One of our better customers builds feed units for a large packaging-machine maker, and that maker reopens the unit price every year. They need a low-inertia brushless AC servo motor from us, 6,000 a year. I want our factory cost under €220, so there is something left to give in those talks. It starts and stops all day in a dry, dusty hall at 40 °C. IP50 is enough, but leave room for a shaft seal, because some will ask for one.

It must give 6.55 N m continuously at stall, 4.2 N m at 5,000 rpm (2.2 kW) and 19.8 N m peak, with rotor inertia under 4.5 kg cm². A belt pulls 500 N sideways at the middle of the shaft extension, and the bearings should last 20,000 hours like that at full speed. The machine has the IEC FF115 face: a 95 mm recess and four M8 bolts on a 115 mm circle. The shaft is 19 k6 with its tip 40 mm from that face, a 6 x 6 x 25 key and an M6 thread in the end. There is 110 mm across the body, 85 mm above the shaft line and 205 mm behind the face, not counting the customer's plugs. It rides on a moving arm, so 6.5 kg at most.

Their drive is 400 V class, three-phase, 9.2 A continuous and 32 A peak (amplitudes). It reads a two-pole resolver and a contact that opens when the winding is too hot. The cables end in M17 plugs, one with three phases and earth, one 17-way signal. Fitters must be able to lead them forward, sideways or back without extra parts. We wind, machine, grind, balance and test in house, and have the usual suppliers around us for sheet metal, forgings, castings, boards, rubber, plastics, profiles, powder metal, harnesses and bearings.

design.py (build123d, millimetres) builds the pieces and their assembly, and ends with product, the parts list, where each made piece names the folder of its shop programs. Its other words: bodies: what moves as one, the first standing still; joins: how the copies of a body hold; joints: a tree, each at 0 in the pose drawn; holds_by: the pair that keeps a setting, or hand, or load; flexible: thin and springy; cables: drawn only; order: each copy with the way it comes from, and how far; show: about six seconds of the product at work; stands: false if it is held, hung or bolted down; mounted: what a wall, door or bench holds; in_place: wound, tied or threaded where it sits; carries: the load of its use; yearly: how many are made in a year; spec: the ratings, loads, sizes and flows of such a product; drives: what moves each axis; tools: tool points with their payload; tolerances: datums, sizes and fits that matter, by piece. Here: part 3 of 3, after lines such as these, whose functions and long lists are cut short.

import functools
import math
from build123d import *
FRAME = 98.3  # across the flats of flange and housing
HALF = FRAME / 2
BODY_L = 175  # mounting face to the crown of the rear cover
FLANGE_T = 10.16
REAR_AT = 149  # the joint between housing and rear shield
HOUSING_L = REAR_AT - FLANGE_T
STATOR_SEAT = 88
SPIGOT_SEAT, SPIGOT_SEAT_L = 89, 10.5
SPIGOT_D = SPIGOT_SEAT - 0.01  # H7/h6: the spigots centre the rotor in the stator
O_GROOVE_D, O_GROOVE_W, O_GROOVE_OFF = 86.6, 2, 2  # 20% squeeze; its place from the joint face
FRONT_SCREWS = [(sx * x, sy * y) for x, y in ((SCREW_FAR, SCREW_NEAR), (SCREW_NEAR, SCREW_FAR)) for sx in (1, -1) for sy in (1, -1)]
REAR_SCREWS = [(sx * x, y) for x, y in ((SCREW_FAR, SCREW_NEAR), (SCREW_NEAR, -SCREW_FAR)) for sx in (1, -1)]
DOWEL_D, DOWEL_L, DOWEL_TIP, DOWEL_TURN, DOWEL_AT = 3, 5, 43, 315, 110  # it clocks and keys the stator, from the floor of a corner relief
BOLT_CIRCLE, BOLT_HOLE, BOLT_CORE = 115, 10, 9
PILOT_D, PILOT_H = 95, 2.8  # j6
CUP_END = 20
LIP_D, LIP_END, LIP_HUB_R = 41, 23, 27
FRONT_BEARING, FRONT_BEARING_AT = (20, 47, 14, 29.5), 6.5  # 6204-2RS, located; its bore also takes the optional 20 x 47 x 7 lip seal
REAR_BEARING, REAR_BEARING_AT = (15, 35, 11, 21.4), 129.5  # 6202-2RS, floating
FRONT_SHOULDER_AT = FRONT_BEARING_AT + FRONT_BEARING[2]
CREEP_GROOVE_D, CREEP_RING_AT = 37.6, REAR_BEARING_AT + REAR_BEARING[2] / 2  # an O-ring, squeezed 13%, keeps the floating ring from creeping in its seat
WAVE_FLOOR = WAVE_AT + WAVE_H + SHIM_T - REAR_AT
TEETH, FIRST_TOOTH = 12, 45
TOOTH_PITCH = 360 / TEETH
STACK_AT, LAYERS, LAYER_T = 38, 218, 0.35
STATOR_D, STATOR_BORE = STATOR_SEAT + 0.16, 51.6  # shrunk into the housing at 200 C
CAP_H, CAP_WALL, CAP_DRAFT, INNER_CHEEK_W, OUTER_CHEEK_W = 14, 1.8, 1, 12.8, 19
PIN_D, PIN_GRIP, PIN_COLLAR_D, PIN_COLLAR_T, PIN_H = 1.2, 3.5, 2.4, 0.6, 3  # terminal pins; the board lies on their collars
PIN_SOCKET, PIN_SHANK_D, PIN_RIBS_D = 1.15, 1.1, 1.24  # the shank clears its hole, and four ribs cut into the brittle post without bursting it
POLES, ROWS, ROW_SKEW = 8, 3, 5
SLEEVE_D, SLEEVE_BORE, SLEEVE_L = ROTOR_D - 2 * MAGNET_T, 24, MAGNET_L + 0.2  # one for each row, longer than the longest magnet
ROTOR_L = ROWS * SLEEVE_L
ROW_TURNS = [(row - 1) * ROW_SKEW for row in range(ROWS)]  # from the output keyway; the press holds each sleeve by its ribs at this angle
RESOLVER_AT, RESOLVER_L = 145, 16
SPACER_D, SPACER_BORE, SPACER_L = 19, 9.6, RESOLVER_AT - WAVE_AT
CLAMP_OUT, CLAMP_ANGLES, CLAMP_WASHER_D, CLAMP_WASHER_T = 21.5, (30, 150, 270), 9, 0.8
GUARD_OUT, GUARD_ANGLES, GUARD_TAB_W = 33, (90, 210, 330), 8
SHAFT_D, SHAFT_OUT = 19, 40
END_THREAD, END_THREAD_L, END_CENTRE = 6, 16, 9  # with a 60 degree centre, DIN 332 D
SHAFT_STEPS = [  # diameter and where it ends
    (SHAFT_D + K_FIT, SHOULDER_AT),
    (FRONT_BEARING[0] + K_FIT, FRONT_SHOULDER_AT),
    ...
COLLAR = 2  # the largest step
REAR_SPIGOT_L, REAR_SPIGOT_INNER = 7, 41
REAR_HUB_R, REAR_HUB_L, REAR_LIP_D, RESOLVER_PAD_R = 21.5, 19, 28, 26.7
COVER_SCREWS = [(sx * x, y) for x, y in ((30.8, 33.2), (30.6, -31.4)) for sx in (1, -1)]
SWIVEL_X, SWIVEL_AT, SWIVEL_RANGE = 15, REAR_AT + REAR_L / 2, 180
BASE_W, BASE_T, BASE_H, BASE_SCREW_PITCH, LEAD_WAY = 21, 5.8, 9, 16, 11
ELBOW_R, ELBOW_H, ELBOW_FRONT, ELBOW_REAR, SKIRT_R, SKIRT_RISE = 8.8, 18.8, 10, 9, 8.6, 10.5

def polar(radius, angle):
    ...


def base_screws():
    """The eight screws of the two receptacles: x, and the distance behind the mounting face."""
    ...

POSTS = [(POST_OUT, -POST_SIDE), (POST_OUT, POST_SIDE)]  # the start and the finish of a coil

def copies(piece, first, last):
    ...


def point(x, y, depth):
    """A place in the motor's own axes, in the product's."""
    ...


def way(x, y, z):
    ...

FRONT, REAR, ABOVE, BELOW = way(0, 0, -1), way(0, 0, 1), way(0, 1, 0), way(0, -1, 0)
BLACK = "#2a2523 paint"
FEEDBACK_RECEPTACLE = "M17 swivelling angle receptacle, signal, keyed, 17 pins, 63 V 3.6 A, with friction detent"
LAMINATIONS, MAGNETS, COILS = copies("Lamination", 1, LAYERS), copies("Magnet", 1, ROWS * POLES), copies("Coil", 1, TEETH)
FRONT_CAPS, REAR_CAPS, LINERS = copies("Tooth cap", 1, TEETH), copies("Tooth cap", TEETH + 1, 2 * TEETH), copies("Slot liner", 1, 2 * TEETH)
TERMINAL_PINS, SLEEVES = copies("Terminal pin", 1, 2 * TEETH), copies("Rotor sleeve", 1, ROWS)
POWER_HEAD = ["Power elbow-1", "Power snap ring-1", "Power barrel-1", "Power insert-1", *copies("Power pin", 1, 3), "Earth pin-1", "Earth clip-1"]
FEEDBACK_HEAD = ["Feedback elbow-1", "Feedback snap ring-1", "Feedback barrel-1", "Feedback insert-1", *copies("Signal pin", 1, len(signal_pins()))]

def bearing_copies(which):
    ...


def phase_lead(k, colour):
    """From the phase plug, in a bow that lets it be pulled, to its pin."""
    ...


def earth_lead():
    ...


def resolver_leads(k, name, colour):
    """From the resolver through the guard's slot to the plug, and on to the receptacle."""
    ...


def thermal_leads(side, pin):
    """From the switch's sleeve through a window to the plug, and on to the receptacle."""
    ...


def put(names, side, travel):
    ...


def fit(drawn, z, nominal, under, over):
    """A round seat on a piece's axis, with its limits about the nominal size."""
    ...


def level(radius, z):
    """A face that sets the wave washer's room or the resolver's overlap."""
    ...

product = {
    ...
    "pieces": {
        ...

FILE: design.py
        "Feedback snap ring": {"bought": FEEDBACK_RECEPTACLE, "material": "spring steel", "finish": "bright steel", "grams": 0.3, "flexible": True},
        "Feedback elbow": {"bought": FEEDBACK_RECEPTACLE, "material": "zinc", "finish": BLACK, "grams": 16},
        "Feedback barrel": {"bought": FEEDBACK_RECEPTACLE, "material": "brass", "finish": "chrome", "grams": 6},
        "Feedback insert": {"bought": FEEDBACK_RECEPTACLE, "material": "PA6-GF30 V0", "finish": "#e8e6d8 plastic", "grams": 1.5},
        "Signal pin": {"bought": FEEDBACK_RECEPTACLE, "material": "brass", "finish": "gold", "grams": 0.05},
    },
    "bodies": {
        "frame": ["Housing-1"],
        "rotor": ["Shaft-1", "Output key-1", *SLEEVES, *copies("Balancing ring", 1, 2), *MAGNETS, "Rotor band-1", "Front bearing inner ring-1", "Rear bearing inner ring-1",
                  "Shaft circlip-1", "Resolver spacer-1", "Resolver rotor-1", "Resolver nut-1"],
        "power elbow": POWER_HEAD,
        "feedback elbow": FEEDBACK_HEAD,
    },
    "joins": [
        *[[a, b, "glue"] for a, b in zip(LAMINATIONS, LAMINATIONS[1:])],  # the strip's bonding varnish
        *[[name, "Housing-1", "press"] for name in LAMINATIONS],  # the bonded stack drops into the heated housing as one
        ["Stator dowel-1", "Housing-1", "press"],
        *[[name, "Front potting-1", "glue"] for name in (*FRONT_CAPS, *LINERS, *COILS, "Housing-1")],
        *[[name, "Rear potting-1", "glue"] for name in (*REAR_CAPS, *LINERS, *COILS, "Housing-1", "Thermal switch-1", "Connection ring-1", "Phase header-1")],
        *[[name, other, how] for k, name in enumerate(TERMINAL_PINS) for other, how in ((REAR_CAPS[k // 2], "press"), (COILS[k // 2], "solder"), ("Connection ring-1", "solder"))],
        ["Phase header-1", "Connection ring-1", "solder"],
        ["Phase plug-1", "Phase header-1", "snap"],
        ["Front bearing outer ring-1", "Front shield-1", "glue"],
        *[[name, "Shaft-1", "press"] for name in (*SLEEVES, *copies("Balancing ring", 1, 2))],  # H7/s6
        *[[name, "Shaft-1", "press"] for name in ("Front bearing inner ring-1", "Rear bearing inner ring-1")],
        ["Output key-1", "Shaft-1", "press"],  # it grips by its two flanks only
        *[[name, other, "glue"] for k, name in enumerate(MAGNETS) for other in (SLEEVES[k // POLES], "Rotor band-1")],
        *[[name, "Rotor band-1", "glue"] for name in copies("Balancing ring", 1, 2)],
        *[[f"{side} barrel-1", f"{side} elbow-1", "press"] for side in ("Power", "Feedback")],
    ],
    "joints": [
        {"name": "shaft", "type": "hinge", "on": "frame", "moves": "rotor", "at": point(0, 0, FRONT_SHOULDER_AT), "axis": REAR},
        {"name": "power swivel", "type": "hinge", "on": "frame", "moves": "power elbow", "at": point(SWIVEL_X, HALF + BASE_H, SWIVEL_AT), "axis": ABOVE,
         "range": [-SWIVEL_RANGE, 0], "holds_by": ["Power base-1", "Power elbow-1"]},
        {"name": "feedback swivel", "type": "hinge", "on": "frame", "moves": "feedback elbow", "at": point(-SWIVEL_X, HALF + BASE_H, SWIVEL_AT), "axis": ABOVE,
         "range": [0, SWIVEL_RANGE], "holds_by": ["Feedback base-1", "Feedback elbow-1"]},
    ],
    # 160 turns a phase, 0.82 ohm. With the magnets at 115 C they give 6.7 N m at 9.2 A and 20.3 N m at 32 A (amplitudes).
    # Cold they link 0.132 Wb: 340 V between lines at 5000 rpm. At continuous stall the winding loses 140 W and runs near 125 C.
    # "rated" is the continuous torque at stall; it falls to 4.2 N m at top speed
    "drives": [{"joint": "shaft", "by": ["Coil-1", "Magnet-1"], "rated": 6.55, "peak": 19.8, "speed": 5000 * 6, "brake": False}],
    "tools": [{"on": "Shaft-1", "at": point(0, 0, -SHAFT_OUT / 2), "payload_kg": 50}],
    "carries": [{"on": ["Shaft-1"], "newtons": 500}],
    # Motor rail: from the drive in its cabinet, three-phase, up to 460 V, 9.2 A continuous and 32 A peak (amplitudes).
    #   Power pins A, B, C -> leads U, V, W -> phase plug and header (23 A rms) -> connection ring -> four coils in series a phase -> star point.
    #   Power pin D -> earth lead -> its own screw on the rear shield; its clip earths the receptacle's shell, and both bases bear on the bare deck.
    # Resolver rail: from the drive, 7 V at 10 kHz, 50 mA. Feedback pins 1 to 6 -> in-line plug -> the sine, cosine and excitation pairs.
    # Thermal loop: from the drive's input, 24 V, 10 mA. Feedback pins 13 and 14 -> in-line plug -> three normally closed switches in series, one on each phase.
    # Fuses, overload protection, emergency stop and safe torque off are the drive's; they cut the motor rail.
    "cables": [
        *[phase_lead(k, colour) for k, colour in enumerate(("brown", "black", "blue"))],
        earth_lead(),
        *[lead for k, pair in enumerate((("sine +", "yellow"), ("sine -", "blue"), ("cosine +", "red"), ("cosine -", "black"), ("excitation +", "orange"), ("excitation -", "grey")))
          for lead in resolver_leads(k, *pair)],
        *thermal_leads(1, 13),
        *thermal_leads(-1, 14),
    ],
    "order": [
        {"put": ["Housing-1"]},
        put("Stator dowel-1", way(*polar(1, DOWEL_TURN), 0), 20),
        {"group": "stator", "steps": [
            {"put": LAMINATIONS[:1]},
            *[put(name, REAR, 5) for name in LAMINATIONS[1:]],
            # The chain of segments lies open on the winder from here until its coils are wound; it is drawn closed throughout
            # Each paper liner is laid open on its tooth, and its flap is folded down once the coil is wound.
            *[{"put": side, "in_place": "folded"} for side in (LINERS[:TEETH], LINERS[TEETH:])],
            put(FRONT_CAPS, FRONT, 10),
            put(REAR_CAPS, REAR, 10),
            put(TERMINAL_PINS, REAR, 10),
            {"put": COILS, "in_place": "wound"},
            put("Thermal switch-1", REAR, 15),
            {"group": "ring", "steps": [{"put": ["Connection ring-1"]}, put("Phase header-1", REAR, 10)]},
            put("@ring", REAR, 15),  # soldered and flash-tested in the open, before any resin goes in
        ]},
        put("@stator", REAR, 135),
        {"put": ["Front potting-1", "Rear potting-1"], "in_place": "poured"},
        {"group": "front end", "steps": [
            {"put": ["Front shield-1"]},
            put(bearing_copies("Front"), FRONT, 30),
            put("Bore circlip-1", FRONT, 15),
            put("O-ring-1", REAR, 15),
            {"group": "rotor", "steps": [
                {"put": ["Shaft-1"]},
                put("Balancing ring-1", REAR, 140),
                *[put(name, REAR, 135) for name in SLEEVES],
                put("Balancing ring-2", REAR, 60),
                *[put(name, way(*polar(1, k * 360 / POLES + ROW_TURNS[k // POLES]), 0), 10) for k, name in enumerate(MAGNETS)],
                {"put": ["Rotor band-1"], "in_place": "wound"},
                put(bearing_copies("Rear"), REAR, 45),
            ]},
            put("@rotor", REAR, 70),
            put("Shaft circlip-1", FRONT, 55),
        ]},
        put("@front end", FRONT, 165),
        put(copies("Front screw", 1, len(FRONT_SCREWS)), FRONT, 25),
        {"group": "rear end", "steps": [
            {"put": ["Rear shield-1"]},
            put("O-ring-2", FRONT, 20),
            put("Shim-1", FRONT, 20),
            put("Wave washer-1", FRONT, 20),
            put("Bearing O-ring-1", FRONT, 15),
            put(copies("Lead sleeve", 1, 2), ABOVE, 15),
            put(copies("Receptacle gasket", 1, 2), ABOVE, 10),
            # Each receptacle comes whole, with its leads crimped in, and is swung aside for its screws; here its head follows them
            # The leads drop straight through the deck, and their contacts are then clicked into the plugs' housings.
            put(["Power base-1", "Feedback base-1"], ABOVE, 15),
            put(copies("Receptacle screw", 1, len(base_screws())), ABOVE, 20),
            put(POWER_HEAD, ABOVE, 15),
            put(FEEDBACK_HEAD, ABOVE, 35),
            put("Earth terminal-1", REAR, 25),
            put("Earth washer-1", REAR, 25),
            put("Earth screw-1", REAR, 30),
        ]},
        put("@rear end", REAR, 45),
        put(copies("Rear screw", 1, len(REAR_SCREWS)), REAR, 35),
        put("Phase plug-1", REAR, 35),
        put("Resolver spacer-1", REAR, 35),
        put(["Resolver rotor-1", "Resolver stator-1"], REAR, 30),
        put("Resolver nut-1", REAR, 15),
        put(copies("Clamp washer", 1, len(CLAMP_ANGLES)), REAR, 25),
        put(copies("Clamp screw", 1, len(CLAMP_ANGLES)), REAR, 30),
        put("Resolver guard-1", REAR, 25),
        put(copies("Guard washer", 1, len(GUARD_ANGLES)), REAR, 25),
        put(copies("Guard screw", 1, len(GUARD_ANGLES)), REAR, 30),
        put(["Thermal plug-1", "Resolver plug-1"], REAR, 15),
        put("Cover gasket-1", REAR, 10),
        put("Rear cover-1", REAR, 10),
        put(copies("Cover screw", 1, len(COVER_SCREWS)), REAR, 15),
        put("Output key-1", way(1, 0, 0), 10),
    ],
    "show": [
        {"move": {"power swivel": -120, "feedback swivel": 120}, "seconds": 1},
        {"move": {"power swivel": 0, "feedback swivel": 0}, "seconds": 1},
        {"move": {"shaft": 90}, "seconds": 0.5},
        {"move": {"shaft": -90}, "seconds": 0.5},
        {"move": {"shaft": 1440}, "seconds": 3, "steady": True},
    ],

    "tolerances": {
        "Housing": {"datums": [[0, HALF - 1, 0], [0, SPIGOT_SEAT / 2, SPIGOT_SEAT_L / 2]], "features": [
            *[{"at": [0, SPIGOT_SEAT / 2, z], "size": "H7"} for z in (SPIGOT_SEAT_L / 2, HOUSING_L - SPIGOT_SEAT_L / 2)],
            {"at": [0, STATOR_SEAT / 2, HOUSING_L / 2], "size": "H7"},
            level(HALF - 1, HOUSING_L)]},
        "Front shield": {"datums": [[0, HALF - 1, FLANGE_T], [0, SPIGOT_D / 2, CUP_END - O_GROOVE_OFF]], "features": [
            *[fit(SPIGOT_D, z, SPIGOT_SEAT, -0.022, 0) for z in (FLANGE_T + O_GROOVE_OFF / 2, CUP_END - O_GROOVE_OFF)],  # h6
            fit(PILOT_D, -PILOT_H / 2, PILOT_D, -0.009, 0.013),  # j6
            level(LIP_D / 2 + 1, FRONT_SHOULDER_AT)]},
        "Rear shield": {"datums": [[0, HALF - 1, 0], [0, SPIGOT_D / 2, O_GROOVE_OFF - REAR_SPIGOT_L]], "features": [
            *[fit(SPIGOT_D, z, SPIGOT_SEAT, -0.022, 0) for z in (-O_GROOVE_OFF / 2, O_GROOVE_OFF - REAR_SPIGOT_L)],  # h6
            *[level(REAR_LIP_D / 2 + 1, z) for z in (WAVE_FLOOR, RESOLVER_AT - REAR_AT)]]},
        "Shaft": {"datums": [[0, SHAFT_STEPS[COLLAR][0] / 2 - 0.5, FRONT_SHOULDER_AT], [0, SHAFT_STEPS[1][0] / 2, FRONT_BEARING_AT + 1]], "features": [
            fit(SHAFT_STEPS[0][0], -SHAFT_OUT / 2, SHAFT_D, 0.002, 0.015),  # k6
            fit(SHAFT_STEPS[1][0], FRONT_BEARING_AT + 1, FRONT_BEARING[0], 0.002, 0.011),  # k5
            fit(SHAFT_STEPS[3][0], STACK_AT + ROTOR_L / 2, SLEEVE_BORE, 0.035, 0.048),  # s6
            fit(SHAFT_STEPS[5][0], CREEP_RING_AT, REAR_BEARING[0], 0.001, 0.012),  # k6
            level(REAR_BEARING[0] / 2 + 1, REAR_BEARING_AT)]},
        "Resolver spacer": {"datums": [[0, SPACER_D / 2 - 1, 0]], "features": [level(SPACER_D / 2 - 1, SPACER_L)]},
        "Lamination": {"features": [{"at": [*polar(STATOR_D / 2, TOOTH_PITCH / 4), LAYER_T / 2], "size": [-0.05, 0.05]}]},
        "Tooth cap": {"features": [{"at": [x, y, CAP_H - PIN_GRIP / 2], "d": PIN_SOCKET, "size": [-0.03, 0.03]} for x, y in POSTS]},
    },
    "stands": False,
    "mounted": ["Front shield-1"],
    "spec": {
        "size": [FRAME, BODY_L + SHAFT_OUT, FRAME + ELBOW_H + ELBOW_R],
        "grams": 5500,
        "volts": 400,
        "watts": 2200,  # at the shaft
        "ip": 50,
        "mates": [["Front shield-1", f"PCD {BOLT_CIRCLE}"], ["Shaft-1", f"M{END_THREAD}"]],
        "loads": [{"on": "Shaft-1", "newtons": 500, "way": [0, 0, -1], "at": point(0, 0, -SHAFT_OUT / 2)}, {"joint": "shaft", "newton_metres": 19.8}],
    },
}
